We supply steel erectors and fabrication shops that bore bolt holes in beams too big to bring to a drill press.
We want a portable magnetic drilling machine that can feed itself, about 1,500 a year.

1. It bores holes 12 to 30 mm across through steel up to 45 mm thick. High-speed steel annular cutters want 15 to 25 m/min.
2. It takes our customers' cutters, with 19.05 mm shanks, two flats and 6.3 mm pilot pins. Their Morse taper 2 drills must also fit the spindle.
3. It puts 2 kN on the cutter, either by itself or from a 200 N pull by hand. The fitter changes from one to the other without tools.
4. The stroke is at least 120 mm, so that cutters can be changed with the machine in place.
5. It holds with at least 10 kN on 25 mm plate and stands on beam flanges 110 mm wide.
6. It works on floors, walls and overhead. The cutter must not start unless the machine has hold of steel, and there must be a point for a safety strap.
7. It runs from an earthed 120 V, 15 A socket.
8. One person carries it: 23 kg at most.
9. It is at most 650 mm high anywhere in its stroke, and at most 250 mm wide in use over everything that sticks out.
10. On level work it wets the cutter by itself; elsewhere the fitters use paste. Fingers and chips are kept apart by a guard that moves out of the way. Expect oil, chips and site dust.
11. This is a premium tool. Long life and safe working come before the lowest price.
12. The maker builds electric tools. Fitters assemble them at the bench, with no automatic lines, and tooling must pay for itself at this volume.

## Design

**What the hole does to the machine**

At 20 m/min a 12 mm cutter wants 530 rpm and a 30 mm cutter 212 rpm. The thrust also tries to lift the machine off the steel. The spindle stands 46 mm in front of a 200 mm sole, so 2 kN tips it about the rear edge. The magnet, centred at 100 mm, must answer with 2 × 246 / 100 = 4.9 kN. The 10 kN asked for therefore leaves room for a jammed cutter.

**A sole for a 110 mm flange**

The magnet is a mild steel block, 98 × 200 × 37 mm, with two coils round two cores. Cores and rim give 13,100 mm² of pole face, so 10 kN needs about 1.4 T. Each core has 3,060 mm². The 15 mm of steel above the coils offers 209 × 15 = 3,130 mm² round each core, so it carries the same flux. One core of the same total area would need 19 mm there, which adds 0.6 kg.

A reed switch potted in each core is meant to close only while flux runs through the work. The two lie in series and feed the motor relays, because one alone would let the cutter start on half the hold. A swivelling M8 eye in the magnet's side takes the strap. It is rated at 300 kg in every direction, for its ring turns on the bolt into line with the strap. A plain M8 eye bolt bears 140 kg along its shank, but 70 kg across it, and that only in the plane of its ring. With that ring flat to the sole, the strap would bend it overhead.

**Motor above the spindle**

Beside the spindle's 64 mm nose, a 99 mm motor would reach 32 + 99 = 131 mm from the middle. With 123 mm on the handle side that makes 254 mm, too wide. Above the gears the motor costs height, which we have: 457 mm plus 107 mm of lift is 564 mm.

**Two gears**

One ratio that suits 12 mm cutters would run a 30 mm cutter at 51 m/min. Slowing the motor to less than half by its dial would cost power and cooling air. A double gear slides on a key instead. From 16,000 rpm, the pairs 8/40, 13/39 and 12/48 reduce 60:1, to 267 rpm. With 21/31 in the middle it is 29.5:1, or 542 rpm. The shift is 14 mm: low gear lets go after 7 mm and high gear meets after 8 mm, so both are never in mesh. The gears are case-hardened steel, meant for 40 N m at the spindle. Their tooth strength has still to be worked out, also for a jam, as the model has no slipping clutch. The lower spindle bearing, a 6205, takes the thrust against a shoulder in the case.

**One capstan for hand and motor**

A 15-tooth pinion of 11.25 mm pitch radius drives a rack on the slide. In hand feed the middle of a grip is 145 mm from the axis, so 200 N gives 200 × 145 / 11.25 = 2.6 kN before friction.

A geared stepper gives 7.9 N m. The feed gears multiply it by 5.26 to 41.6 N m, or 3.7 kN at the rack, perhaps 3.3 kN after losses. Stalled there, it asks 8.1 kN of the magnet, still under 10.

If the stepper stayed in gear, every hand turn of the capstan would spin it 79 times. A separate clutch lever would be one more control to forget. So the handles are the lever. Each arm rocks 23 degrees on a pin, and its ball end moves a shaft 5.2 mm along the capstan. A sleeve on that shaft lifts six balls into pockets of the clutch gear. Each ball carries 41.6 / 0.015 / 6 = 460 N. Arms in means automatic; arms out means hand feed.

The stepper lies across the shelf behind the column. Upright, its 122 mm would fill the hand room under the carrying handle and need a right-angle drive. Lying down it leaves about 45 mm for the fingers.

**A slide that stays where it is left**

Rack and spindle are 91 mm apart, so 2 kN twists the slide by 182 N m. With about 220 mm of slide in its guides at the start of a deep cut, that is some 1.25 kN at each end. Ball rails would carry this, but they roll freely and would need a brake to hold the head. Brass gibs on an extruded aluminium slide do both jobs: three set screws press one gib, and its friction is to hold the head. The press this needs, and the hand thrust it costs, are not worked out yet. The head's leads roll in a 168 mm cable chain inside the frame.

**Coolant and chips**

Oil runs from a bottle by gravity to a sealed ring on the arbor, and down the pilot. A sprung ejector pushes out the slug, and closes on a rubber-covered washer when the pilot leaves the work. The guard slides 140 mm on the head, held by a felt plug. At any head height its front edge can come down past the cutter's tip, or to the work if that is nearer.

**Making 1,500 a year**

- **Frame, gear case, gear plate and feed cover** are A356 aluminium in gravity dies. High-pressure dies cost far more and will not take the sand cores that hollow the frame. The shapes need draft, stock on the milled seats, and risers or chills at heavy bosses.
- **Gears and shafts** are turned, hobbed, case hardened and ground, with room for the hob to run out.
- **Motor casing, cap and control box** are moulded in flame-retardant glass-filled nylon, which insulates. They need even walls and few slides.
- **Guard and plates** are laser cut; the guard is then bent.
- **Bought** are the motor set, stepper, bearings, seals, switches, power supply, speed controller, cable chain and screws. All ball bearings are sealed, because oil and brush dust are everywhere.

**Order of assembly**

1. Pot the coils and reed switches; bolt the frame to the magnet; fit cord, bushes and gibs.
2. Build the head from the spindle up: gears, plate, armature, casing and cap. Bolt it to the slide with its rack.
3. Lower the slide in from above and fit the stop screw.
4. Fit stepper, capstan, clutch, feed gears and cover.
5. Fit power supply, control box and panel, then arms, handle insert and bottle.
6. Fit the arbor with its coolant ring, then the guard.

**Check against the brief**

1. Hole range: met on speed. 12 mm runs at up to 20 m/min; 30 mm reaches 25 and is dialled down from there. A 50.8 mm deep cutter reaches about 53 mm below the sole. Cutting torque is to be tested.
2. Shanks and taper: met, 19.05 mm bore, two screws at right angles for the flats, an 8.5 mm opening for the pilots, and Morse taper 2.
3. Thrust: met by motor on the figures above. By hand we estimate 2.2 kN after friction, to be tested. No tools are needed, but the balls may wait up to 30 degrees of turn for a pocket.
4. Stroke: met, 136 mm.
5. Hold: to be tested. Sole width met, 98 mm.
6. Strap point: met, by a swivelling eye rated at 300 kg in every direction. Interlock: to be tested, because the reed switches must tell the work's flux from stray flux. The magnet lets go if the mains fails, so the strap is essential on walls and overhead.
7. Supply: not met yet. Motor and magnet take 1,736 / 120 = 14.5 A. The 24 V supply adds an estimated 0.3 A, which leaves only 0.2 A, and that at a power factor of 1. Below 0.98 the sum passes 15 A, and universal motors usually lie lower, so the motor must be rated for less current before release.
8. Mass: met, about 20 kg.
9. Height: met, 564 mm at the top. Width: met with the arms in, about 220 mm including the hose; missed with the arms out, about 285 mm. Shorter arms would lose the hand thrust: to fit 250 mm they must lose 75 mm, which leaves 200 × 79 / 11.25 = 1.4 kN. Will the buyer take 285 mm in hand feed? If not, the arms must be fixed, leaning out 12 degrees, and a knob in the hub must work the clutch. They then reach 144 mm from the middle, and with 96 mm on the hose's side that makes 240 mm.
10. Guard: met, it reaches about 6 mm past a 50.8 mm deep cutter's tip and lifts 67 mm above the cutter screws. Coolant: the flow, and the electrics against oil and dust, are to be tested. The bottle must be empty for work on walls and overhead. Lest forgotten oil run into the motor, a one-way valve in the bottle's cap lets air in but no oil out. It opens at 5 mbar; the oil falls at least 227 mm to the ring when a cut starts, which gives 20 mbar.
11. Price: not costed. Long life: not shown; sums for bearings, gears and brushes are needed.
12. Bench assembly: met. Tooling payback: not costed.

One more point is open: there are no limit switches. The stepper's stall ends each stroke, so its driver must recognise a stall reliably. Unless that is proved at the slowest feed, each end of the stroke needs a switch.

The buyer's answer on width and the motor's current hold up the release. The model below has the rocking arms; the fixed ones, and a knob in the hub that moves the clutch shaft its 5.2 mm against three detents, have still to be worked out.

design.py (build123d, millimetres) builds the pieces and their assembly, and ends with product, the parts list, where each made piece names the folder of its shop programs. Its other words: bodies: what moves as one, the first standing still; joins: how the copies of a body hold; joints: a tree, each at 0 in the pose drawn; stops: copies that meet at the end of a range; loops: pins that close a linkage; couples: gears, screws, belts and cables; followers: pushed along until they touch; springs: their two ends; cables: drawn only; order: each copy with the way it comes from, and how far; show: about six seconds of the product at work; stands: false if it is held, hung or bolted down; mounted: what a wall, door or bench holds; along: threaded on before the wire is fixed; pushed: stays until it is moved on; in_place: wound, tied or threaded where it sits; carries: the load of its use; yearly: how many are made in a year; spec: the ratings, loads, sizes and flows of such a product; lead: screwed in along its way. Part 1 of 4:

FILE: design.py
"""Magnetic drilling machine with automatic feed: 120 V, two gears, MT2 spindle."""
from functools import cache
from math import acos, atan2, copysign, cos, degrees, dist, pi, radians, sin, sqrt, tan

from build123d import *


UP, DOWN, LEFT, RIGHT, FORE, AFT = (0, 0, 1), (0, 0, -1), (-1, 0, 0), (1, 0, 0), (0, 1, 0), (0, -1, 0)
SIDES = (-1, 1)
PITCH = {3: 0.5, 4: 0.7, 5: 0.8, 6: 1, 8: 1.25, 10: 1.5, 20: 1.5}
DRAFT, STOCK = 1.5, 1.5  # castings: degrees, and what is milled off
EDGE = 0.4  # chamfer on turned pieces
BACKLASH = 0.08
PLAY, NIP = 0.04, 0.03  # running fits, off the shaft; press fits, off the bore
SEAT, JOURNAL = 0.015, 0.01  # ball bearings: off the bore (N7), onto the shaft (k5)


def plain(at, along, d, depth, **more):
    return dict(at=at, along=along, d=d, depth=depth, **more)


def tapped(at, along, size, length):
    return plain(at, along, round(size - PITCH[size] + 0.01, 1), length + 1.6 * PITCH[size], tap=size, tap_depth=length, pitch=PITCH[size])


def reamed(at, along, d, depth, **more):
    return plain(at, along, round(d - 0.2, 1), depth, ream=d, **more)


def polar(radius, angle):
    return radius * cos(radians(angle)), radius * sin(radians(angle))


def radial(radius, angle, z):
    """A place on a round piece, and the way from there to its axis."""
    return (*polar(radius, angle), z), (*polar(-1, angle), 0)


def stepped(z, *steps, edge=EDGE):
    """Outline (radius, z) of a shaft from z on; a step is (diameter, where it ends). Outer corners are chamfered."""
    outline, sizes = [], [0, *(d for d, _ in steps), 0]
    for before, (d, end), after in zip(sizes, steps, sizes[2:]):
        outline += [(d / 2 - edge, z), (d / 2, z + edge)] if d > before + 3 and end - z > 1 else [(d / 2, z)]
        outline += [(d / 2, end - edge), (d / 2 - edge, end)] if d > after + 3 and end - z > 1 else [(d / 2, end)]
        z = end
    return outline


def eased(outline, *ends):
    """The outline with a lead-in cone, 1 long, on the seats that step down at these z."""
    cone = lambda r, z, lower: [(r, z - 1), (r - EDGE if r - lower > 2 * EDGE else lower, z)] if z in ends and lower < r else [(r, z)]
    return list(dict.fromkeys(at for (r, z), (lower, _) in zip(outline, [*outline[1:], outline[-1]]) for at in cone(r, z, lower)))


def bored(z, *steps):
    """Outline (radius, z) of a bore from z on, in the same steps."""
    starts = [z, *(end for _, end in steps)]
    return [(d / 2, at) for start, (d, end) in zip(starts, steps) for at in (start, end)]


def mesh(driver, teeth, angle, follower, count):
    """The angle at which a gear stands in mesh with its driver, whose first tooth stands at angle."""
    line = degrees(atan2(follower[1] - driver[1], follower[0] - driver[0]))
    return line + 180 + (180 + (line - angle) * teeth) / count


# Magnet
MAGNET_W, MAGNET_L, MAGNET_H = 98, 200, 37
COIL_Y, COIL_W, COIL_L, COIL_R, COIL_GAP, COIL_H = (54, 146), 80, 84, 22, 13, 22
BOLT_X, BOLT_Y = 41, (11, 189)
LEAD_Y = (COIL_Y[0] + (COIL_L - COIL_GAP) / 2, COIL_Y[1] - (COIL_L - COIL_GAP) / 2)
REEDS, REED_D, REED_L = [(-14, 72), (-14, 128)], 6, 24  # one in each core
MAGNET_HOLES = [
    *[tapped((s * BOLT_X, y, MAGNET_H), DOWN, 8, 15) for y in BOLT_Y for s in SIDES],
    *[plain((0, y, MAGNET_H), DOWN, 6, MAGNET_H - COIL_H + 2) for y in LEAD_Y],  # potting seals them round the leads
    *[plain((*at, MAGNET_H), DOWN, REED_D + 0.2, REED_L) for at in REEDS],
]
ANCHOR_HOLE = tapped((MAGNET_W / 2, MAGNET_L / 2, MAGNET_H / 2), LEFT, 8, 15)  # for the safety strap's ring

# Frame
HALF, WALL = 53, 5
FLOOR, SHELF, TOP, FRONT = 45, 191, 338, 178
SEAT_Z = (70, 52)  # under the rear and the front magnet screws
BULKHEAD, CHANNEL_BACK, LEDGE, CHANNEL, GIB_X, GIB_ROOM = 151, 123, 167, 33, 47, 0.6  # the right gib can open by GIB_ROOM
CAPSTAN = (143, 243.5)
CORD_Z, CORD_FACE = 77, -2
HANDLE = Pos(0, 100, 337) * Rot(6, 0, 0)
HANDLE_W, HANDLE_L, HANDLE_H, TONGUE_W, INSERT_H = 20, 110, 12, 12, 31
DIMPLES, DIMPLE_Z = [-18 - 12.5 * k for k in range(7)], -19.5
PANEL = Plane(origin=(-HALF, 145, 52), x_dir=AFT, z_dir=LEFT)
PANEL_OUTLINE = [(0, 0, 3), (108, 0, 3), (117.5, 92, 3), (100, 132, 3), (0, 132, 3)]
PANEL_SCREWS = [(5.5, 5.5), (102.5, 5.5), (96.5, 126.5), (5.5, 126.5)]
WELL, WELL_W, WELL_H, WELL_DEEP = (54, 66), 86, 106, 50
BRACKET_X, BRACKET_Y = 42, 161
EARTHS = [(22, 36), (22, 50)]  # one for the cord alone, one for the bonding wires
BAY_X, BAY_W, BAY_BACK, BAY_Z, BAY_WALL = 22, 22, 116.5, (52, 184.5), 4  # the cable chain rolls in this bay
CHAIN_W, CHAIN_H, CHAIN_ENDS, LINK_L, LINKS, BUSH_Z = 16, 12.5, (159, 149), 14, 12, 175.5  # its ends on the frame and on the slide; it bends at R20, 8 times its cores' diameter
CABLE_X, CABLE_Z, CLIP_X, CLIP_Z, CLIP_REACH = 19, 310, 25.5, 270, 12  # the leads' way on up the slide and through it

# Slide, gibs and rack
LIFT = (-29, 107)
PINION = (1.5, 15, 0.5)  # module, teeth, shift
RACK_SIZE, RACK_Z, RACK_SCREWS = 15.875, (120, 286), (130, 203, 276)
RACK_PITCH_Y = CAPSTAN[0] + PINION[0] * (PINION[1] / 2 + PINION[2])
SLIDE_BACK, SLIDE_WEB, SLIDE_FACE, SLIDE_Z = RACK_PITCH_Y - PINION[0] + RACK_SIZE, 175.5, 184, (85, 330)
GIB_W, GIB_T, GIB_Z, VEE = 16, 13, (80, 330), 3.2
VEE_Y, GIB_SCREW_X, GIB_SCREWS, GIB_SETS = LEDGE + GIB_T / 2, 41, (90, 147.5, 205, 262.5, 320), (115, 180, 295)
STOP_X, STOP_Z, STOP_D, LUG_H = -19, 97, 10, 20
PAD_X, PAD_SCREWS = 19, (134, 164, 194)

# Feed gears, in (y, z)
# The stepper stalls at 0.6 x 15 x 0.88 = 7.9 N m, 3.3 kN at the rack: less than its gearhead, the stops or the magnet bear
FEED_MOTOR, GEARHEAD, GEARHEAD_SCREWS, GEARHEAD_FACE, GEARHEAD_PILOT = (86, 225), 60, 18, 46, 24
GEARHEAD_PADS = [(FEED_MOTOR[0] + s * GEARHEAD_SCREWS, FEED_MOTOR[1] + t * GEARHEAD_SCREWS) for s in SIDES for t in SIDES]
MOTOR_GEAR, IDLER_WHEEL, IDLER_PINION, CLUTCH_GEAR = (1, 20, 0), (1, 32, 0), (1.25, 14, 0.3), (1.25, 46, -0.3)


def centres(a, b):
    return a[0] * (a[1] + b[1]) / 2


def apex(a, to_a, b, to_b):
    """The point at these distances from a and b, right of the line from a to b."""
    line, span = degrees(atan2(b[1] - a[1], b[0] - a[0])), dist(a, b)
    step = polar(to_a, line - degrees(acos((to_a**2 + span**2 - to_b**2) / (2 * to_a * span))))
    return a[0] + step[0], a[1] + step[1]


IDLER = apex(FEED_MOTOR, centres(MOTOR_GEAR, IDLER_WHEEL), CAPSTAN, centres(IDLER_PINION, CLUTCH_GEAR))
TRAY_BACK, TRAY_FACE, COVER_FACE, COVER_WALL = GIB_X, 63, 82, 4
TRAY_OUTLINE = [(55, 192.5, 5), (FRONT, 192.5, 5), (FRONT, 279, 5), (131, 279, 10), (100, 255, 10), (55, 255, 5)]
COVER_SCREWS, COVER_DOWELS = [(61, 198.5), (172, 198.5), (172, 273), (61, 249)], [(61, 224), (172, 218)]
IDLER_SEATS, IDLER_BORE, IDLER_DEEP = (48, 74), 22 - SEAT, 7  # where its two 608 bearings begin

# Capstan; its z is the product's x
ARM_ANGLE, ARM_LEAN, ARM_SWING, ARM_D, ARM_L = 100, 5, 23, 12.7, 183
ARMS = (0, 120, 240)
PIN_R, PIN_Z, PIN_D, LEVER, TIP_D, PIVOT_T, PIVOT_TOP = 20, -96, 5, 13.5, 7, 8, 12
THROW = LEVER * (sin(radians(ARM_LEAN + ARM_SWING)) - sin(radians(ARM_LEAN)))
HUB_FACE, HUB_STEP, HUB_END, HUB_D, HUB_BORE, SLOT_END = -110, -75, -55.6, 53, 20, -86.5
BOSS_FACE, DETENT_Z, GRUB_Z, BALL_Z, BALL_D, BALLS = -54, -82, -65, 60, 7, 6
GROOVE_Z = PIN_Z + LEVER * sin(radians(ARM_LEAN))
CAPSTAN_OUT = stepped(HUB_STEP, (20 - PLAY, -9), (27, 9), (20, 35), (30 - PLAY, 65.1), (28.6, 66.7), (30 - PLAY, 70))
CAPSTAN_IN = bored(HUB_STEP, (10.2, 50), (20, 70))
CAPSTAN_HOLES = [plain(*radial(10, a, GRUB_Z), 8.5, 2) for a in ARMS] + [plain(*radial(15, 360 * k / BALLS, BALL_Z), BALL_D + 0.2, 7) for k in range(BALLS)]
HUB_OUT = [(20.5, HUB_FACE), (HUB_D / 2, HUB_FACE + 6), (HUB_D / 2, HUB_STEP - 2), (HUB_D / 2 - 2, HUB_STEP), (21.5, HUB_STEP), (21.5, HUB_END - EDGE), (21.5 - EDGE, HUB_END)]
HUB_IN = bored(HUB_FACE, (HUB_BORE, HUB_END))
HUB_COVER_D, HUB_COVER_T, HUB_COVER_SCREWS = 39, 2.28, [polar(15, a + 32) for a in ARMS]
HUB_HOLES = (
    [tapped(*radial(21.5, a, GRUB_Z), 8, 15) for a in ARMS]
    + [tapped(*radial(HUB_D / 2, a, DETENT_Z), 6, 18.5) for a in ARMS]
    + [tapped((*p, HUB_FACE), UP, 4, 8) for p in HUB_COVER_SCREWS]
    + [reamed(tuple((Rot(0, 0, a) * Pos(PIN_R, -20, PIN_Z)).position), (*polar(1, a + 90), 0), PIN_D - NIP, 42) for a in ARMS]
)
SLEEVE_Z = (52, 66)
CLUTCH_SHAFT_OUT = (
    stepped(HUB_FACE, (19.9, GROOVE_Z - TIP_D / 2 - 0.05), (5.6, GROOVE_Z + TIP_D / 2 + 0.05), (19.9, HUB_STEP - THROW), edge=1.2)
    + bored(HUB_STEP - THROW, (9.5, SLEEVE_Z[0]), (8 - PLAY, SLEEVE_Z[1] - 0.2)))
CLUTCH_SHAFT_HOLE = tapped((0, 0, SLEEVE_Z[1] - 0.2), DOWN, 4, 9)
DETENT_R, DETENT_DEEP = 2, 0.7
LAND_R, LAND_RUN, BALL_DROP = 9.45, 1.6, 1.65  # the balls stand so far onto the sleeve's land, and drop so far off it
SLEEVE_OUT = [(LAND_R - BALL_DROP, SLEEVE_Z[0]), (LAND_R - BALL_DROP, BALL_Z - LAND_RUN - 1.9), (LAND_R, BALL_Z - LAND_RUN), (LAND_R, BALL_Z + 3),
              (9.95, BALL_Z + 3.5), (9.95, SLEEVE_Z[1] - EDGE), (9.95 - EDGE, SLEEVE_Z[1])]
SLEEVE_IN = bored(SLEEVE_Z[0], (8, SLEEVE_Z[1]))
BALL_R, POCKETS = LAND_R + BALL_D / 2, 2 * BALLS  # the pockets' edges meet the greased balls at 29 degrees, and cam them out
TIP_NECK = polar(TIP_D / 2, 42)
STUD_D, STUD_END, RELIEF_D, RELIEF_L, RELIEF_R = 10, PIVOT_TOP + 13, 7.8, 3, 1  # the thread that carries the arm, and its rounded relief
PIVOT_OUT = [(3.1, 4.3 - LEVER), (ARM_D / 2, ARM_D / 2 + 3 - LEVER), (ARM_D / 2, PIVOT_TOP), (STUD_D / 2, PIVOT_TOP), (STUD_D / 2, STUD_END - 1), (STUD_D / 2 - 1, STUD_END)]
PIVOT_FLAT, PIVOT_HOLE = 10, plain((0, -PIVOT_T / 2, 0), FORE, PIN_D + 0.1, PIVOT_T + 2)
ARM_OUT, ARM_HOLE = stepped(PIVOT_TOP, (ARM_D, ARM_L - 5)), tapped((0, 0, PIVOT_TOP), UP, STUD_D, 16)
GRIP_Z, GRIP_D, GRIP_BORE, KNURL_L = ARM_L - 82, 22.5, 12, 20
CLUTCH_GEAR_OUT, CLUTCH_GEAR_IN = stepped(55.1, (40, 56.5), (59.25, 65)), bored(55.1, (30, 65))
IDLER_JOURNAL = 8.005  # k5
IDLER_OUT = eased(stepped(IDLER_SEATS[0], (IDLER_JOURNAL, 55), (11, 56), (20.75, 65.5), (12 + NIP, 73.5), (11, IDLER_SEATS[1]), (IDLER_JOURNAL, IDLER_SEATS[1] + IDLER_DEEP)), 73.5)
IDLER_WHEEL_OUT, IDLER_WHEEL_IN = stepped(65.5, (34, 73.5)), bored(65.5, (12, 73.5))
MOTOR_GEAR_OUT, MOTOR_GEAR_IN = stepped(56, (17, 65), (22, 74)), bored(56, (10, 74))
MOTOR_GEAR_HOLE = tapped(*radial(8.5, 180, 60.5), 3, 5)

# Gear train of the head, packed with 100 g of grease and closed with flange sealant; y counts from the motor's axis
MOTOR_Y = 231
ARMATURE_PINION, INPUT_GEAR = (1, 8, 0.4), (1, 40, -0.4)
LOW_PINION, LOW_GEAR, HIGH_PINION, HIGH_GEAR = (1, 13, 0.3), (1, 39, -0.3), (1, 21, 0), (1, 31, 0)
OUTPUT_PINION, OUTPUT_GEAR = (1.25, 12, 0.3), (1.25, 48, -0.3)
SHAFT_X = centres(LOW_PINION, LOW_GEAR) / 2
SHAFT_Y = -sqrt(centres(ARMATURE_PINION, INPUT_GEAR) ** 2 - SHAFT_X**2)
FIRST, SECOND = (-SHAFT_X, SHAFT_Y), (SHAFT_X, SHAFT_Y)
SPINDLE = (0, SHAFT_Y + sqrt(centres(OUTPUT_PINION, OUTPUT_GEAR) ** 2 - SHAFT_X**2))
SHIFT, ROD, ROD_D, FORK_Z, FORK_T = 14, (37.5, 0), 8, 218, 9.53  # low gear lets go after 7, high gear meets after 8
NOSE, CAST_FLOOR, CASE_FLOOR, CASE_TOP, PLATE_TOP, NOSE_D = 89, 183.5, 185, 259, 276, 64  # the needle cups stand above the cored floor
GEAR_RELIEF, GEAR_RELIEFS = 44.5, [(FIRST, 246.5), (SECOND, 204.5)]  # milled round the two large gears, down to these heights
FIRST_OUT = stepped(CASE_FLOOR - 8.6, (8, 185.5), (10, 205), (15.6, 213), (10, 242), (23, 248.5), (10, 258), (8, CASE_TOP + 8.6))
SECOND_OUT = stepped(CASE_FLOOR - 8.6, (8, 185.5), (18.25, 205.5), (12 - PLAY, 248), (8, CASE_TOP + 8.6))
INPUT_GEAR_OUT, INPUT_GEAR_IN = stepped(248.5, (41, 257), (16, 258.5)), bored(248.5, (10, 258.5))
DOUBLE_GEAR_OUT, DOUBLE_GEAR_IN = stepped(206, (40.4, 213), (22, 223), (28, 228), (33, 234)), bored(206, (12, 234))
OUTPUT_GEAR_OUT, OUTPUT_GEAR_IN = stepped(186, (61.75, 203)), bored(186, (18, 203))
KEYS = {  # width, length, middle, shaft diameter, depth in the shaft and in the hub (DIN 6885)
    "First": (3, 8, 253.5, 10, 1.8, 1.4), "Second": (4, 32, 226, 12, 2.5, 1.8), "Spindle": (6, 14, 194.5, 18, 3.5, 2.8), "Motor": (3, 14, 65, 10, 1.8, 1.4)}
ROD_OUT, ROD_DETENT, ROD_GUIDE = stepped(190.5, (7.938, 265)), 252, 212.5
ROD_HOLE = tapped((ROD_D / 2, 0, FORK_Z), LEFT, 4, ROD_D + 1.5)
FORK_END = 45
FORK_HOLES = [reamed((*ROD, FORK_Z + FORK_T / 2), DOWN, ROD_D, FORK_T + 2), plain((FORK_END, ROD[1], FORK_Z), LEFT, 4.5, 5)]

# Spindle and arbor: Morse taper 2 (DIN 228), and a 3/4 inch Weldon bore for the cutter
GAUGE, MT2_D, MT2_TAPER, TANG = 85, 17.78, 1 / 20.02, 6.3
LOWER_BEARING, UPPER_BEARING, UPPER_SHOULDER, SEAL_Z = 97, 170, 178.4, 178.4  # the upper bearing floats


def morse(z, more=0):
    return (MT2_D + more - (z - GAUGE) * MT2_TAPER) / 2, z


SPINDLE_OUT = eased(stepped(GAUGE, (32, LOWER_BEARING), (25 + JOURNAL, 112), (23.9, 113.3), (25 + JOURNAL, 116), (24.5, UPPER_BEARING), (20 + JOURNAL, 186),
                            (18, 203), (17, 204.3), (18, 207)), 116, 186)
SPINDLE_IN = [morse(GAUGE), morse(GAUGE + 61), (7.25, GAUGE + 61), (7.25, GAUGE + 67)]
DRIFT_Z, DRIFT_W = (GAUGE + 62, GAUGE + 84), 6.6
ARBOR_NOSE, WELDON, WELDON_L, RING_Z, RING_D = 32, 19.05, 23, (58.1, 76), 54
JOURNAL_R, SEAL_LEAD = (30 - PLAY) / 2, 1.4  # cones of 16 degrees lead the X-rings onto the journal, at its end and after the circlip's groove (ISO 3601-2)
lead_in = lambda z: [(JOURNAL_R, z - SEAL_LEAD), (JOURNAL_R - EDGE, z)]
ARBOR_OUT = [*stepped(ARBOR_NOSE, (35, 58)), (JOURNAL_R, 58), *lead_in(76.1), *bored(76.1, (28.6, 77.7)), (JOURNAL_R, 77.7), *lead_in(80),
             morse(80, NIP), morse(GAUGE + 60, NIP), (7, GAUGE + 60), (7, GAUGE + 74), (6, GAUGE + 75)]
CUTTER_TIP, CUTTER_D, CUTTER_FLOOR, PILOT_HEAD, EJECTOR_RISE = 1.5, 25, 30, 59.3, 53  # the ejector rises far enough for cutters 50.8 deep
VALVE_Z, VALVE_T, EJECTOR_L, EJECTOR_FLOOR = 59.5, 2, 6, 2.5  # the sprung ejector shuts the coolant off on a washer, behind a circlip
VALVE_BORE, VALVE_D = 8.5, 16.6  # the washer's rubber rim seals in the arbor's bore
EJECTOR_OUT, EJECTOR_CUP = stepped(VALVE_Z, (11.6, VALVE_Z + EJECTOR_L)), 9.6
ARBOR_IN = bored(ARBOR_NOSE, (WELDON, ARBOR_NOSE + WELDON_L), (16, VALVE_Z), (12, VALVE_Z + EJECTOR_L + EJECTOR_RISE), (10, 143))
ARBOR_GROOVE = (16.8, VALVE_Z - VALVE_T - 1.1, VALVE_Z - VALVE_T)
FEED_Z = 67  # coolant enters here
HOSE_BEND, HOSE_X, HOSE_Z = 22, 92, 264  # the hose crosses the feed cover and hangs beside it
ARBOR_HOLES = [tapped(*radial(17.5, a, ARBOR_NOSE + 11), 8, 11.5) for a in (0, 90)] + [plain(*radial(15, 180, FEED_Z), 3, 12, countersink=4)]
RING_OUT, RING_IN = stepped(RING_Z[0], (RING_D, RING_Z[1])), bored(RING_Z[0], (30.2, RING_Z[1]))
RING_GROOVES = [(33.55, 60.1, 62.4), (33.55, FEED_Z - 2, FEED_Z + 2), (33.55, 71.6, 73.9)]  # diameter, from, to; the X-rings are squeezed 10%
RING_HOLES = [tapped(*radial(RING_D / 2, a, FEED_Z), 5, deep) for a, deep in ((0, 14), (90, 6.2))]  # the stay's hole is blind
STAY_D, STAY_R, STAY_BEND, STAY_TOP = 5, 39, 8, 110

# Housings of the head; a barrel outline is (half width, half length of its flat sides, rear, front, corner radius)
FLANGE, BARREL = (56, 37, 47, 52, 12), (49.5, 27, 39, 39, 13)
CASE_SCREWS, CASE_SCREW_Z = [(s * 46, t * 30) for s in SIDES for t in SIDES], 249
DOWELS = [(-51, 12), (51, -12)]
RIB_FACE, SUPPORT_Z, SUPPORT_W, SUPPORT_T, SUPPORT_SCREWS = 60, (120, 240), 28.575, 4.76, (135, 175)
FELT_Z, FELT_D, FELT_L = 155, 12, 7  # squeezed to 5, it keeps the guard where it is set
FLARE, DECK, CAP_TOP, SKIN = (287, 305), 397, 457, 3
BRUSH_Z, TUNNEL, TOWER_TOP, CAP_WALL = 409, 30, 436, 2.5
CONTROLLER_Z, CONTROLLER_SCREWS, DIAL_X, DIAL_Z = TOWER_TOP + 0.5, [(0, s * 21) for s in SIDES], -35.5, 444  # it hangs in the cap, its dial 1.5 proud of the recess
CAP_SCREWS, CAP_SEAT, CAP_FOOT = [(s * 39.5, t * 21.5) for s in SIDES for t in SIDES], 450, 431
FIELD_D, FIELD_Z, FIELD_X, FIELD_RIBS = 87, (318, 368), 38, ((0, 0), (38, 70), (-38, -70))  # ribs grip the field and give it a shoulder: where round it, and which way they run
SPIGOTS, SPIGOT_D, SPIGOT_H = CASE_SCREWS[::3], 8.5, 2.5  # they centre the casing on the gear plate
SPIGOT_SEAT, SPIGOT_FLOAT, SPIGOT_ANGLE = SPIGOT_H + 1, 0.8, degrees(atan2(*SPIGOTS[1][::-1]))  # the second seat is a slot that points at the first
FAN_D, FAN_Z, BAFFLE_Z, BAFFLE_T, BAFFLE_EYE, BAFFLE_LEAD = 70, (280, 293), 295, 2, 49, (-37, -17)
ARMATURE_SEATS = (263, 424)  # where its 6001 and 629 bearings begin
VENTS, FRONT_VENTS, BRUSH_LEAD, HEAD_EARTH = [-13, 0, 13], [-26, -13, 0, 13, 26], 29, (-33, -15)
HOLDER_SCREWS, HOLDER_SEAT = [(s * 35, s * 8) for s in (1, -1)], 426

# Guard
GUARD_HALF, GUARD_T, GUARD_R, GUARD_Z, GUARD_SCREWS, GUARD_STOP = 68, 2.28, 10, (50, 203), (58, 195), 322
GUARD_RISE = (SUPPORT_Z[1] + 2 - GUARD_STOP, SUPPORT_Z[0] - 2 - GUARD_SCREWS[0])

GUARD_Y = RIB_FACE + 11  # inside of its front wall
GUARD_SIDE = [(-31, GUARD_Z[0], 6), (-31, 119, 10), (0, 119, 8), (55, GUARD_Z[1], 3)]

# Control panel, in the panel's coordinates
COLLAR, PLATE_T = 17.5, 1.52
MAGNET_BUTTON, RUN_BUTTONS, LAMPS = (40, 81), [(30.5, 43), (81, 43)], [(30.5, 106), (49.5, 106)]
DISPLAY, DISPLAY_W, DISPLAY_H, DISPLAY_PITCH = (81, 91), 11, 27, 35
DISPLAY_SCREWS = [(DISPLAY[0], DISPLAY[1] + s * DISPLAY_PITCH / 2) for s in SIDES]
BOARD_W, BOARD_H, BOARD_R, BOARD_T, BOARD_Z = 78, 96, 4, 1.6, -40

BOARD_SCREWS = [(s * (BOARD_W / 2 - BOARD_R), t * (BOARD_H / 2 - BOARD_R)) for s in SIDES for t in SIDES]
TERMINALS = {  # on the board: its first pin, and the step to the next
    "live": (-27, -43, 0, 5), "neutral": (28.5, -33.5, 0, 5), "return": (35, -33.5, 0, 5), "to switch": (-5.5, -36.8, 5, 0), "from switch": (-27.5, -30, 5, 0),
    "brush A": (-17.1, -30, 5, 0), "brush B": (22, -22, 5, 0), "field": (34.5, -22, 0, 5), "supply in": (7, -42, 7.92, 0), "magnet": (22, -42, 5.08, 0),
    "supply out": (-18, 42, 2.5, 0), "panel": (-33, 32, 2.5, 0), "display": (-33, 23, 2.5, 0), "reed": (-18.5, 23, 2, 0), "feed": (32.5, 27, 0, 2.5)}
DUCT = (66, 26, 12)  # middle, width, height
BOX_HOLES = [plain((DUCT[0], 132, 8.5), AFT, 7, 6)]
SUPPLY, SUPPLY_SCREWS = (61, 66), 27.5
PANEL_STUD, SIDE_STUD = (56, 22), (92, 40)  # earth studs, welded to the backs of the plates

# Coolant bottle; y counts from its neck
BOTTLE_Y, BOTTLE_HALF, BOTTLE_Z, BOTTLE_FRONT, BOTTLE_WALL = 114, 54.5, (340.5, 426), 37, 2
NECK_R, NECK_TOP, SUMP_Z, TAP = 23.5, 445.5, 320, (42.5, 7.5)
THREAD_Z, THREAD_PITCH, THREAD_TURNS, LINER_T, LINER_GAP = 437, 4, 1.5, 3, 2  # the neck's thread and the cap's foam liner
BRACKET_T, BRACKET_W, BRACKET_H, BRACKET_L, NUT_Z = 2.28, 18, 36, 14, (354, 367)
NUT_D, NUT_L, BOTTLE_NUTS = 7, 8, [dict(at=(s * BRACKET_X, BOTTLE_FRONT, z), along=AFT) for s in SIDES for z in NUT_Z]  # pressed hot into blown pockets, behind an unbroken wall
TAP_HOLE = plain((*TAP, SUMP_Z), UP, 10, 5)


def on_panel(u, v, w=0):
    return tuple(PANEL.from_local_coords((u, v, w)))


def on_handle(x, y, z):
    return tuple((HANDLE * Pos(x, y, z)).position)


GIB_SEATS = [tapped((s * GIB_SCREW_X, LEDGE, z), AFT, 5, 10) for s in SIDES for z in GIB_SCREWS]
GIB_SET_HOLES = [tapped((HALF, VEE_Y - 2, z), LEFT, 6, 8) for z in GIB_SETS]
BOX_SEATS = [tapped(on_panel(*p), RIGHT, 4, 9) for p in PANEL_SCREWS]
SIDE_SEATS = [tapped(on_panel(*p, -2 * HALF), LEFT, 4, 9) for p in PANEL_SCREWS]
COVER_SEATS = [tapped((TRAY_FACE, *p), LEFT, 4, 8) for p in COVER_SCREWS]
GEARHEAD_HOLES = [plain((HALF, *p), LEFT, 4.5, HALF - GEARHEAD_FACE + 1) for p in GEARHEAD_PADS]
DOWEL_SEATS = [reamed((TRAY_FACE, *p), LEFT, 4 - NIP, 8) for p in COVER_DOWELS]
CHAIN_HOLES = [tapped((BAY_X, BAY_BACK, CHAIN_ENDS[0]), AFT, 4, WALL + 1.5), tapped((BAY_X, SLIDE_BACK, CHAIN_ENDS[1]), FORE, 4, 7)]
BOLT_HOLES = [plain((s * BOLT_X, y, z), DOWN, 9, z - MAGNET_H + 1) for y, z in zip(BOLT_Y, SEAT_Z) for s in SIDES]
BRACKET_SEATS = [tapped((s * BRACKET_X, BRACKET_Y, TOP), DOWN, 4, 10) for s in SIDES]
INSERT_SEATS = [tapped(on_handle(-TONGUE_W / 2, y, DIMPLE_Z), RIGHT, 4, TONGUE_W + 1.5) for y in (DIMPLES[1], DIMPLES[-2])]
FRAME_HOLES = [
    *GIB_SEATS, *GIB_SET_HOLES, *BOX_SEATS, *SIDE_SEATS, *COVER_SEATS, *GEARHEAD_HOLES, *BOLT_HOLES, *BRACKET_SEATS, *INSERT_SEATS,
    CHAIN_HOLES[0], plain((BAY_X, BAY_BACK, BUSH_Z), AFT, 12, 6),
    *[tapped((*p, MAGNET_H), UP, 4, 10) for p in EARTHS],
    tapped((0, CORD_FACE, CORD_Z), FORE, 20, 14),
]
GIB_HOLES = [h for z in GIB_SCREWS for h in (plain((GIB_SCREW_X, LEDGE + GIB_T, z), AFT, 5.8, GIB_T + 1), plain((GIB_SCREW_X, LEDGE + GIB_T, z), AFT, 9.5, 5.5, angle=180))]
RACK_HOLES = [tapped((0, SLIDE_BACK, z), AFT, 6, 8.2) for z in RACK_SCREWS]
HEAD_HOLES = [plain((s * PAD_X, SLIDE_BACK, z), FORE, 6.6, 15, countersink=13.6) for s in SIDES for z in PAD_SCREWS]
CLIP_HOLE = tapped((CLIP_X - CLIP_REACH, SLIDE_BACK, CLIP_Z), FORE, 4, 7)
SLIDE_HOLES = [*HEAD_HOLES, CLIP_HOLE, CHAIN_HOLES[1], *[plain((0, SLIDE_WEB, z), AFT, 6.6, 8) for z in RACK_SCREWS],
               tapped((STOP_X, SLIDE_FACE, STOP_Z), AFT, STOP_D, 18), plain((CABLE_X, SLIDE_FACE, CABLE_Z), AFT, 12, 15)]
PAD_FACE = SLIDE_FACE - MOTOR_Y
CASE_HOLES = [
    *[tapped((s * PAD_X, PAD_FACE, z), FORE, 6, 12.5) for s in SIDES for z in PAD_SCREWS],
    *[tapped((0, RIB_FACE, z), AFT, 5, 9) for z in SUPPORT_SCREWS],
    tapped((FLANGE[0], ROD[1], ROD_DETENT), LEFT, 6, 12),
    plain((0, SPINDLE[1] + STAY_R, 100), UP, STAY_D + 0.5, 14),
    *[plain((*p, CASE_TOP), DOWN, 5.3, 12) for p in CASE_SCREWS],
]
SUPPORT_HOLES = [plain((0, RIB_FACE + SUPPORT_T, z), AFT, 5.5, 6, countersink=11.4) for z in SUPPORT_SCREWS]
FELT_HOLE = plain((0, RIB_FACE + SUPPORT_T, FELT_Z), AFT, FELT_D, 6)
CHANNEL_HOLES = [tapped((0, GUARD_Y, z), AFT, 4, 7.5) for z in (*GUARD_SCREWS, GUARD_STOP)]
CASING_HOLES = [plain((CABLE_X, -41, CABLE_Z), FORE, 10, 9)]


def rounded(*points):
    """A face through points (u, v) or (u, v, radius)."""
    with BuildSketch() as face:
        Polygon(*[at[:2] for at in points], align=None)
        for u, v, *radius in points:
            if radius:
                fillet(face.vertices().sort_by_distance((u, v, 0))[0], radius[0])
    return face.sketch


def inset(face, by):
    with BuildSketch() as smaller:
        add(face)
        offset(amount=-by)
    return smaller.sketch


def disc(d, *places):
    with BuildSketch() as face:
        with Locations(*(places or [(0, 0)])):
            Circle(d / 2)
    return face.sketch


def oblong(width, height, radius=0, at=(0, 0)):
    return rounded(*[(at[0] + s * width / 2, at[1] + t * height / 2, *[radius] * bool(radius)) for s, t in ((-1, -1), (1, -1), (1, 1), (-1, 1))])


def corner(screw, reach, middle=(0, 0), radius=0, size=40):
    """The corner of a housing from this far inside a screw outward; it is round about the screw, or has a smaller radius."""
    return oblong(size, size, radius or reach, [at + copysign(size / 2 - reach, at - centre) for at, centre in zip(screw, middle)])


def prism(face, start, end, plane=Plane.XY, taper=0):
    """The face on the plane, drawn along its normal from start to end; it narrows by taper, or widens if that is negative."""
    with BuildPart() as solid:
        with BuildSketch(plane.offset(start)):
            add(face)
        extrude(amount=end - start, taper=taper)
    return solid.part


def hollow(face, start, end, plane=Plane.XY):
    """A cast pocket from start down to end, with draft and rounded corners."""
    with BuildPart() as pocket:
        add(prism(inset(inset(face, 2.6), -2.6), start, end, plane, 2))
        fillet(pocket.faces().sort_by(Axis(plane.origin, plane.z_dir * (end - start)))[-1].edges(), 1.6)
    return pocket.part


def drafted(face, half, taper=DRAFT):
    """A side view (y, z), drawn to both sides of the parting with draft."""
    with BuildPart() as solid:
        add(prism(face, 0, half, Plane.YZ, taper))
        mirror(about=Plane.YZ)
    return solid.part


def lofted(*sections):
    """Straight faces between sections (z, face)."""
    with BuildPart() as solid:
        loft([Pos(0, 0, z) * face.face() for z, face in sections], ruled=True)
    return solid.part


def turned(outside, inside=()):
    """The solid between two outlines (radius, z). A bore that ends inside the piece is blind."""
    low, high = outside[0][1], outside[-1][1]
    back = [*([(0, high), (0, inside[-1][1])] if inside[-1][1] < high else []), *inside[::-1]] if inside else [(0, high), (0, low)]
    with BuildPart() as solid:
        with BuildSketch(Plane.XZ):
            add(rounded(*dict.fromkeys([*outside, *back])))
        revolve(axis=Axis.Z)
    return solid.part


def facing(at, along):
    """The place of a screw or a drill that goes in at this point, this way."""
    return Plane(origin=at, z_dir=-Vector(along)).location


def drilled(holes):
    """What the drills, reamers, taps and countersinks take out."""
    cuts = []
    for hole in holes:
        r, depth = hole["d"] / 2, hole["depth"]
        outline = [(0, -depth - (0 if hole.get("angle") == 180 else r / tan(radians(59)))), (r, -depth)]
        if "tap" in hole:
            outline += [(r, -hole["tap_depth"]), (r := hole["tap"] / 2, -hole["tap_depth"])]
        if "ream" in hole:
            outline += [(r, 0.5 - depth), (r := hole["ream"] / 2, 0.5 - depth)]
        if "countersink" in hole:
            outline += [(r, r - hole["countersink"] / 2), (r := hole["countersink"] / 2, 0)]
        cuts.append(facing(hole["at"], hole["along"]) * turned([*outline, (r, 1)]))
    return cuts


def tooth_gaps(gear, start, end):
    """The spaces of 20 degree involute teeth; the first tooth stands on +x."""
    module, teeth, shift = gear
    pitch, pressure = module * teeth / 2, radians(20)
    base, root, tip = pitch * cos(pressure), pitch - module * (1.25 - shift), pitch + module * (1.05 + shift)
    half = (pi / 2 + 2 * shift * tan(pressure) - BACKLASH / module) / teeth + tan(pressure) - pressure
    foot = max(base, root)
    radii = [foot + (tip - foot) * k**1.5 for k in (0, 0.25, 0.5, 0.75, 1)]
    flank = [(r, degrees(half - tan(acos(base / r)) + acos(base / r))) for r in radii]
    near, far = [polar(r, a) for r, a in flank], [polar(r, 360 / teeth - a) for r, a in flank]
    with BuildSketch() as gap:
        with BuildLine():
            Spline(*near)
            Spline(*far)
            Polyline(near[-1], polar(tip + 1, 180 / teeth), far[-1])
            Polyline(near[0], *([polar(root, flank[0][1]), polar(root, 360 / teeth - flank[0][1])] if root < base else []), far[0])
        make_face()
    space = prism(gap.sketch, start, end)
    return [Rot(0, 0, 360 * k / teeth) * space for k in range(teeth)]


def key_seat(key):
    width, length, middle, shaft, deep, _ = KEYS[key]
    with BuildPart() as seat:
        with BuildSketch(Plane.YZ.offset(shaft / 2 - deep)):
            with Locations((0, middle)):
                SlotOverall(length, width, rotation=90)
        extrude(amount=width)
    return seat.part


def keyway(key):
    width, _, middle, shaft, _, deep = KEYS[key]
    return prism(oblong(shaft / 2 + deep, width + PLAY, at=((shaft / 2 + deep) / 2, 0)), middle - 30, middle + 30)


def barrel(size, less=0):
    half, flat, rear, front, radius = size
    with BuildSketch() as face:
        with BuildLine():
            ThreePointArc((-half, -flat), (0, -rear), (half, -flat))
            Line((half, -flat), (half, flat))
            ThreePointArc((half, flat), (0, front), (-half, flat))
            Line((-half, flat), (-half, -flat))
        make_face()
        fillet(face.vertices(), radius)
        if less:
            offset(amount=-less)
    return face.sketch


def arch(width, middle, foot):
    """An opening that is round about z = middle and stands on z = foot, with draft."""
    x, z = polar(width / 2, 1)
    base = x + (middle + z - foot) * tan(radians(1))
    with BuildSketch() as face:
        with BuildLine():
            ThreePointArc((x, middle + z), (0, middle + width / 2), (-x, middle + z))
            Polyline((-x, middle + z), (-base, foot), (base, foot), (x, middle + z))
        make_face()
    return face.sketch


def coil_outline(y, less=0):
    return oblong(COIL_W - 2 * less, COIL_L - 2 * less, COIL_R - less, (0, y))


def magnet_outline():
    with BuildSketch() as sole:
        add(oblong(MAGNET_W, MAGNET_L, at=(0, MAGNET_L / 2)))
        chamfer(sole.vertices(), 2)
    return sole.sketch


def make_magnet():
    with BuildPart() as magnet:
        add(prism(magnet_outline(), 0, MAGNET_H))
        with BuildSketch():
            for y in COIL_Y:
                add(coil_outline(y))
                add(coil_outline(y, COIL_GAP), mode=Mode.SUBTRACT)
        extrude(amount=COIL_H, mode=Mode.SUBTRACT)
        add(drilled([*MAGNET_HOLES, ANCHOR_HOLE]), mode=Mode.SUBTRACT)
    return magnet.part


def handle_root():
    """The blend from the frame's sloping back into the handle."""
    back = Plane(origin=(0, 144, TOP), x_dir=RIGHT, z_dir=(0, -70, 17))
    with BuildPart() as root:
        for out, half, low in ((-2, 30, 53), (1.5, 19.5, 44), (6, 13.5, 39.5), (17, 9.5, 36)):
            high = -0.6 - 0.26 * out
            side = [(half, -low + 0.12 * half, half * 0.6), (half, high - 0.06 * half, half * 0.45)]
            with BuildSketch(back.offset(out)):
                add(rounded((0, -low), *side, (0, high), *[(-u, v, r) for u, v, r in side[::-1]]))
        loft()
    return root.part


def handle_bar():
    with BuildPart() as bar:
        add(drafted(rounded((-HANDLE_L, 0), (-HANDLE_L, -HANDLE_H), (-8, -HANDLE_H), (-8, -INSERT_H), (42, -38), (42, -4.4), (0, 0, 60)), HANDLE_W / 2, 2))
        fillet([e for e in bar.edges() if abs(e.center().X) > 9.9 and e.center().Y < 1 - HANDLE_L], 9)
        fillet([e for e in bar.edges() if abs(e.center().X) > 2 and e.center().Z > -3 and e.center().Y < 40], 5)
        fillet([e for e in bar.edges() if abs(e.center().X) > 9.9 and e.center().Z < -INSERT_H], 6)
        add(handle_tongue())
    return HANDLE * bar.part


def handle_tongue():
    return drafted(rounded((7 - HANDLE_L, -10), (7 - HANDLE_L, -25, 3), (-6, -25), (-6, -10)), TONGUE_W / 2, 2)


@cache
def frame_outside():
    """The frame as the die forms it, with stock on the faces that are milled."""
    sole, top = MAGNET_H - 2 * STOCK, TOP + 2 * STOCK
    with BuildSketch() as side:
        with BuildLine():
            ThreePointArc((0, 80), (17.5, 140), (40, SHELF))
            Polyline((40, SHELF), (117, SHELF), (117, 245), (127, 268), (144.7, top), (FRONT, top), (FRONT, sole), (0, sole), (0, 80))
        make_face()
        for at, radius in (((0, 80), 25), ((40, SHELF), 12), ((117, SHELF), 6), ((117, 245), 20), ((127, 268), 30)):
            fillet(side.vertices().sort_by_distance(at)[0], radius)
    foot = rounded((FRONT - 5, sole), (MAGNET_L + 1, sole), (MAGNET_L + 1, SEAT_Z[1] + 2.5), (FRONT - 5, SEAT_Z[1] + 2.5))
    scallop = prism(rounded((31, -20), (31, 20.5, 8), (71, 21.6), (71, -20)), SEAT_Z[0], 160)  # for the rear screws
    with BuildPart() as body:
        add(prism(side.sketch, 0, HALF, Plane.YZ, DRAFT))
        fillet([e for e in body.faces().sort_by(Axis.X)[-1].edges() if MAGNET_H < e.center().Z < TOP - 5 and e.center().Y < 150], 6)
        add(prism(foot, 0, MAGNET_W / 2, Plane.YZ, DRAFT))
        add(prism(rounded((MAGNET_W / 2 - 4, 31), (60, 31), (60, 53.5)), 5, -FRONT - 5, Plane.XZ), mode=Mode.SUBTRACT)  # the sides run in to the magnet
        add(scallop & prism(rounded((30, SEAT_Z[0] + 1.6), (70, SEAT_Z[0] + 0.5), (70, 170), (30, 170)), 30, -30, Plane.XZ), mode=Mode.SUBTRACT)
        mirror(about=Plane.YZ)
        add([handle_root(), handle_bar()])
        add(prism(disc(41, (0, CORD_Z)), -8, 2 * STOCK - CORD_FACE, Plane.XZ, 5) & drafted(oblong(30, 60, at=(CORD_FACE - 1.6 + 15, CORD_Z)), 25))
        add(prism(disc(44, CAPSTAN), 6 - HALF, BOSS_FACE - STOCK, Plane.YZ, 3))
        add(prism(rounded(*TRAY_OUTLINE), TRAY_BACK, TRAY_FACE + STOCK, Plane.YZ, DRAFT))
        add(prism(oblong(80, 16, at=(100, SHELF)), TRAY_BACK, HALF, Plane.YZ, DRAFT))  # ties the tray to the shelf
        add(hollow(tray_room(), TRAY_FACE + STOCK, HALF, Plane.YZ), mode=Mode.SUBTRACT)
        add(prism(disc(27, IDLER), HALF - 1, IDLER_SEATS[0] + IDLER_DEEP, Plane.YZ, 5))
        add(prism(disc(44, CAPSTAN), HALF - 1, HALF + STOCK, Plane.YZ, 5))  # faced for the right bush
        add([prism(disc(12, p), TRAY_BACK + 1, GEARHEAD_FACE - STOCK, Plane.YZ, 5) for p in GEARHEAD_PADS])
    return body.part


def tray_room():
    with BuildSketch() as room:
        add(inset(rounded(*TRAY_OUTLINE), COVER_WALL))
        add([corner(p, 4.5, IDLER) for p in COVER_SCREWS], mode=Mode.SUBTRACT)
        add([oblong(16, 9, 4, (y + copysign(3.5, y - IDLER[0]), z)) for y, z in COVER_DOWELS], mode=Mode.SUBTRACT)
    return room.sketch


def cable_bay(wall=0, back=0):
    """The recess in the bulkhead, or the wall round it."""
    low, rear = BAY_Z[0] - wall, BAY_BACK - back
    top = [(rear, SHELF + 10)] if wall else [(CHANNEL_BACK, SHELF + 10), (CHANNEL_BACK, BAY_Z[1]), (rear, BAY_Z[1])]
    return prism(rounded((rear, low, 10 + wall), (BULKHEAD + 5, low), (BULKHEAD + 5, SHELF + 10), *top), BAY_X - BAY_W / 2 - wall, BAY_X + BAY_W / 2 + wall, Plane.YZ)


def frame_room():
    # The room for the electrics, with a window on each side and in the floor
    with BuildPart() as room:
        add(prism(rounded((6, FLOOR), (BULKHEAD - WALL, FLOOR, 4), (BULKHEAD - WALL, SHELF - WALL - 1, 4), (44, SHELF - WALL - 1, 8), (23, 139), (6, 80)), WALL - HALF, HALF - WALL, Plane.YZ))
        for s in SIDES:
            add(prism(oblong(40, 40, 8, (s * 46, 6)), FLOOR - 1, SHELF), mode=Mode.SUBTRACT)
            add([prism(corner(p, 5, WELL), HALF * (s - 1), HALF * (s - 1) - s * 14, PANEL) for p in PANEL_SCREWS], mode=Mode.SUBTRACT)
        add(prism(oblong(WELL_W + 3, WELL_H + 3, 10, WELL), 12, -2 * HALF - 12, PANEL))
        add(cable_bay(BAY_WALL, WALL), mode=Mode.SUBTRACT)
        add(prism(oblong(64, 80, 10, (0, MAGNET_L / 2)), MAGNET_H - 15, FLOOR))  # for the coils' leads
    return room.part


def gib_bed(stock=0):
    x, low = GIB_X - stock, SEAT_Z[1] + 3 + stock
    return rounded((-x, low, 6), (x + GIB_ROOM, low, 6), (x + GIB_ROOM, TOP + 15), (-x, TOP + 15))


def frame_channel():
    # The channel in which the slide and the rack run, open at the front and the top
    back = [(BULKHEAD, FLOOR, 4), (BULKHEAD, SHELF, 4), (CHANNEL_BACK, SHELF, 4), (CHANNEL_BACK, 244, 15), (133, 267, 25), (BULKHEAD - 1, TOP), (BULKHEAD - 1, TOP + 15)]
    reach = lambda y: rounded(*back, (y, TOP + 15), (y, FLOOR))
    with BuildPart() as channel:
        add(prism(reach(LEDGE - 7), -GIB_X, GIB_X, Plane.YZ))
        for s in SIDES:
            add(prism(disc(45, CAPSTAN), s * GIB_X, s * 37, Plane.YZ), mode=Mode.SUBTRACT)
            add([prism(oblong(24, 12, 5.9, (s * GIB_X, z)), 1 - BULKHEAD, -LEDGE, Plane.XZ) for z in GIB_SCREWS], mode=Mode.SUBTRACT)
            add(prism(oblong(24, 30, 3, (s * GIB_X, BRACKET_Y + 10)), GIB_SCREWS[-1], TOP + 15), mode=Mode.SUBTRACT)
        add(prism(reach(MAGNET_L + 15), -CHANNEL, CHANNEL, Plane.YZ))
        add(prism(gib_bed(STOCK), -LEDGE - STOCK, -MAGNET_L - 15, Plane.XZ))
        add(cable_bay())
        for s, lift in zip(SIDES, LIFT):  # lugs that end the stroke
            face = STOP_Z + lift + s * STOP_D / 2
            add(prism(oblong(42, 17, 2, (STOP_X - 14, LEDGE - 9.5)), face, face + s * LUG_H), mode=Mode.SUBTRACT)
        add([prism(disc(d - 2 * STOCK, CAPSTAN), 0, s * 75, Plane.YZ) for s, (d, *_) in zip(SIDES, FRAME_SEATS)])
        add(prism(oblong(10, 20, 4.9, (0, 320)), -BULKHEAD, -118, Plane.XZ))  # hollows the handle's root
    return channel.part


IDLER_RELIEF, COVER_BOSS = 18, COVER_FACE + 3
FRAME_SEATS = [  # diameter, place, from x, to x
    (23, CAPSTAN, BOSS_FACE, -CHANNEL), (34, CAPSTAN, TRAY_FACE, CHANNEL), (IDLER_BORE, IDLER, TRAY_FACE, IDLER_SEATS[0]), (GEARHEAD_PILOT, FEED_MOTOR, HALF, GEARHEAD_FACE)]
FRAME_FACES = [(IDLER_RELIEF, IDLER, IDLER_SEATS[0], TRAY_BACK - 1), (46, CAPSTAN, HALF + STOCK, HALF), *[(15.875, p, GEARHEAD_FACE - STOCK, GEARHEAD_FACE) for p in GEARHEAD_PADS]]
SEAT_CUTTER, SEAT_X, SEAT_Y = 6.35, BOLT_X - 6.8, BOLT_Y[0] + 7

def make_frame():
    with BuildPart() as frame:
        add(frame_outside())
        add([frame_room(), frame_channel()], mode=Mode.SUBTRACT)
        add(prism(oblong(TRAY_FACE - BOSS_FACE, 300, at=((TRAY_FACE + BOSS_FACE) / 2, 100)), MAGNET_H, TOP), mode=Mode.INTERSECT)
        add(prism(disc(50, (0, CORD_Z)), -CORD_FACE, 10, Plane.XZ), mode=Mode.SUBTRACT)
        add(prism(gib_bed(), -LEDGE, -MAGNET_L, Plane.XZ), mode=Mode.SUBTRACT)
        add(prism(oblong(2 * HALF, 10, at=(0, SEAT_Z[1] + 5)), -FRONT, -MAGNET_L - 5, Plane.XZ), mode=Mode.SUBTRACT)  # seats for the magnet screws
        with BuildSketch(Plane.XZ.offset(-SEAT_Y)):
            with GridLocations(2 * SEAT_X + 30, 0, 2, 1), Locations((0, SEAT_Z[0] + SEAT_CUTTER / 2)):
                SlotCenterToCenter(30, SEAT_CUTTER)
        extrude(amount=SEAT_Y, mode=Mode.SUBTRACT)
        add([prism(disc(d, at), start, end, Plane.YZ) for d, at, start, end in FRAME_SEATS + FRAME_FACES], mode=Mode.SUBTRACT)
        add(drilled(FRAME_HOLES + DOWEL_SEATS), mode=Mode.SUBTRACT)
    return frame.part


def make_handle_insert():
    with BuildPart() as insert:
        with BuildSketch(Plane.XY.offset(-HANDLE_H - 0.1)):
            add(rounded((-HANDLE_W / 2, -8.4), (-HANDLE_W / 2, -HANDLE_L, 9.5), (HANDLE_W / 2, -HANDLE_L, 9.5), (HANDLE_W / 2, -8.4)))
        extrude(amount=HANDLE_H - INSERT_H)
        fillet([e for e in insert.edges().group_by(Axis.Z)[0] if e.center().Y < -9], 6)
        add(prism(oblong(TONGUE_W, HANDLE_L, at=(0, 6.9 - HANDLE_L / 2)), -25.1, 0), mode=Mode.SUBTRACT)
        for s in SIDES:
            add(prism(disc(11, *[(y, DIMPLE_Z) for y in DIMPLES]), s * (HANDLE_W / 2 - 1), s * HANDLE_W, Plane.YZ), mode=Mode.SUBTRACT)
            add(drilled([plain((s * (HANDLE_W / 2 - 1), y, DIMPLE_Z), (-s, 0, 0), 4.3, 4, countersink=9.1) for y in (DIMPLES[1], DIMPLES[-2])]), mode=Mode.SUBTRACT)
        add(prism(oblong(14, 9, 4, (0, DIMPLE_Z)), HANDLE_L - 3.5, HANDLE_L + 1, Plane.XZ), mode=Mode.SUBTRACT)
    return insert.part


def cover_shell(stock=0):
    with BuildPart() as cover:
        add(prism(rounded(*TRAY_OUTLINE), TRAY_FACE - stock, COVER_FACE, Plane.YZ, DRAFT))
        fillet(cover.faces().sort_by(Axis.X)[-1].edges(), 2)
        add(hollow(tray_room(), TRAY_FACE - stock, COVER_FACE - COVER_WALL, Plane.YZ), mode=Mode.SUBTRACT)
        add([prism(disc(30, IDLER), COVER_FACE - 2, end, Plane.YZ, 5) for end in (IDLER_SEATS[1], COVER_BOSS)])
        add(prism(disc(19, IDLER), IDLER_SEATS[1], IDLER_SEATS[1] + IDLER_DEEP - STOCK, Plane.YZ, 5), mode=Mode.SUBTRACT)
    return cover.part


COVER_HOLES = [plain((TRAY_FACE, *p), RIGHT, 4.5, 20) for p in COVER_SCREWS] + [reamed((TRAY_FACE, *p), RIGHT, 4.02, 7) for p in COVER_DOWELS]


def make_feed_cover():
    with BuildPart() as cover:
        add(cover_shell())
        add(prism(disc(IDLER_BORE, IDLER), TRAY_FACE, IDLER_SEATS[1] + IDLER_DEEP, Plane.YZ), mode=Mode.SUBTRACT)
        add(prism(disc(IDLER_RELIEF, IDLER), TRAY_FACE, IDLER_SEATS[1] + IDLER_DEEP + 0.5, Plane.YZ), mode=Mode.SUBTRACT)  # clears the inner ring
        add(drilled(COVER_HOLES), mode=Mode.SUBTRACT)
    return cover.part


VEE_X = GIB_X - GIB_W  # the gibs' inner faces
GIB_SECTION = [(VEE_X, LEDGE), (GIB_X, LEDGE), (GIB_X, LEDGE + GIB_T), (VEE_X, LEDGE + GIB_T), (VEE_X, VEE_Y + VEE), (VEE_X + VEE, VEE_Y), (VEE_X, VEE_Y - VEE)]
SLIDE_HALF = [(VEE_X + VEE - (VEE_Y - SLIDE_BACK), SLIDE_BACK), (VEE_X + VEE - 0.5, VEE_Y - 0.5), (VEE_X + VEE - 0.5, VEE_Y + 0.5), (VEE_X - 1, VEE_Y + VEE + 1),
              (27, VEE_Y + VEE + 1), (27, SLIDE_FACE), (9.5, SLIDE_FACE), (9.5, SLIDE_WEB)]
SLIDE_SECTION = SLIDE_HALF + [(-x, y) for x, y in SLIDE_HALF[::-1]]


def make_gib():
    with BuildPart() as gib:
        add(prism(rounded(*GIB_SECTION), *GIB_Z))
        add(drilled(GIB_HOLES), mode=Mode.SUBTRACT)
    return gib.part


def make_slide():
    with BuildPart() as slide:
        add(prism(rounded(*SLIDE_SECTION), *SLIDE_Z))
        add(drilled(SLIDE_HOLES), mode=Mode.SUBTRACT)
    return slide.part


RACK_STEP = pi * PINION[0]
RACK_FIRST = RACK_Z[0] + (CAPSTAN[1] + radians(ARM_ANGLE) * PINION[0] * PINION[1] / 2 - RACK_Z[0]) % RACK_STEP  # a gap meets the pinion's tooth
RACK_GAPS = [RACK_FIRST + k * RACK_STEP for k in range(1, 34)]


def make_rack():
    module, slope = PINION[0], tan(radians(20))
    flank = [(RACK_PITCH_Y + deep, (RACK_STEP + 2 * BACKLASH) / 4 - deep * slope) for deep in (-1.2 * module, 1.25 * module)]
    with BuildPart() as rack:
        add(prism(oblong(RACK_SIZE, RACK_SIZE, at=(0, SLIDE_BACK - RACK_SIZE / 2)), *RACK_Z))
        with BuildSketch(Plane.YZ):
            with Locations(*[(0, z) for z in RACK_GAPS]):
                add(rounded(*flank, *[(y, -z) for y, z in flank[::-1]]))
        extrude(amount=RACK_SIZE, both=True, mode=Mode.SUBTRACT)
        add(drilled(RACK_HOLES), mode=Mode.SUBTRACT)
    return rack.part


def make_capstan_spindle():
    with BuildPart() as spindle:
        add(turned(CAPSTAN_OUT, CAPSTAN_IN))
        add(tooth_gaps(PINION, -9, 9), mode=Mode.SUBTRACT)
        add(drilled(CAPSTAN_HOLES), mode=Mode.SUBTRACT)
    return spindle.part


def make_hub():
    with BuildPart() as hub:
        add(turned(HUB_OUT, HUB_IN))
        with BuildSketch(Plane.XY.offset(SLOT_END)):
            with PolarLocations(HUB_D / 2, len(ARMS)):
                Rectangle(HUB_D - 10, PIVOT_T + 0.1)
        extrude(amount=HUB_FACE - SLOT_END, mode=Mode.SUBTRACT)
        add(drilled(HUB_HOLES), mode=Mode.SUBTRACT)
    return hub.part


def make_hub_cover():
    with BuildPart() as cover:
        with BuildSketch():
            Circle(HUB_COVER_D / 2)
            add(disc(4.3, *HUB_COVER_SCREWS), mode=Mode.SUBTRACT)
        extrude(amount=HUB_COVER_T)
    return cover.part


def make_pivot():
    with BuildPart() as pivot:
        with BuildSketch(Plane.XZ):
            with BuildLine():
                RadiusArc((0, -LEVER - TIP_D / 2), (TIP_NECK[0], TIP_NECK[1] - LEVER), -TIP_D / 2)
                Polyline((TIP_NECK[0], TIP_NECK[1] - LEVER), *PIVOT_OUT, (0, PIVOT_OUT[-1][1]), (0, -LEVER - TIP_D / 2))
            make_face()
            with Locations((RELIEF_D / 2, PIVOT_TOP)):
                RectangleRounded(ARM_D, RELIEF_L, RELIEF_R, align=Align.MIN, mode=Mode.SUBTRACT)
        revolve(axis=Axis.Z)
        for s in SIDES:
            add(prism(oblong(20, 6, at=(0, s * (PIVOT_T / 2 + 3))), -LEVER, PIVOT_FLAT), mode=Mode.SUBTRACT)
        add(drilled([PIVOT_HOLE]), mode=Mode.SUBTRACT)
    return pivot.part


def make_arm():
    with BuildPart() as arm:
        add(turned(ARM_OUT))
        add(drilled([ARM_HOLE]), mode=Mode.SUBTRACT)
    return arm.part


def make_grip():
    with BuildPart() as grip:
        with BuildSketch(Plane.XZ):
            with BuildLine():
                Polyline((GRIP_D / 2 - 0.4, ARM_L - 2), (GRIP_D / 2 - 2.4, ARM_L), (0, ARM_L), (0, ARM_L - 5), (GRIP_BORE / 2, ARM_L - 5),
                         (GRIP_BORE / 2, GRIP_Z), (7.8, GRIP_Z), (9.5, GRIP_Z + 23))
                ThreePointArc((9.5, GRIP_Z + 23), (GRIP_D / 2, GRIP_Z + 60), (GRIP_D / 2 - 0.4, ARM_L - 2))
            make_face()
        revolve(axis=Axis.Z)
        with PolarLocations(GRIP_D / 2 + 1.2, 6):
            with Locations((0, 0, ARM_L - 5)):
                Cone(1, 3.2, 12, mode=Mode.SUBTRACT)  # flutes
    return grip.part
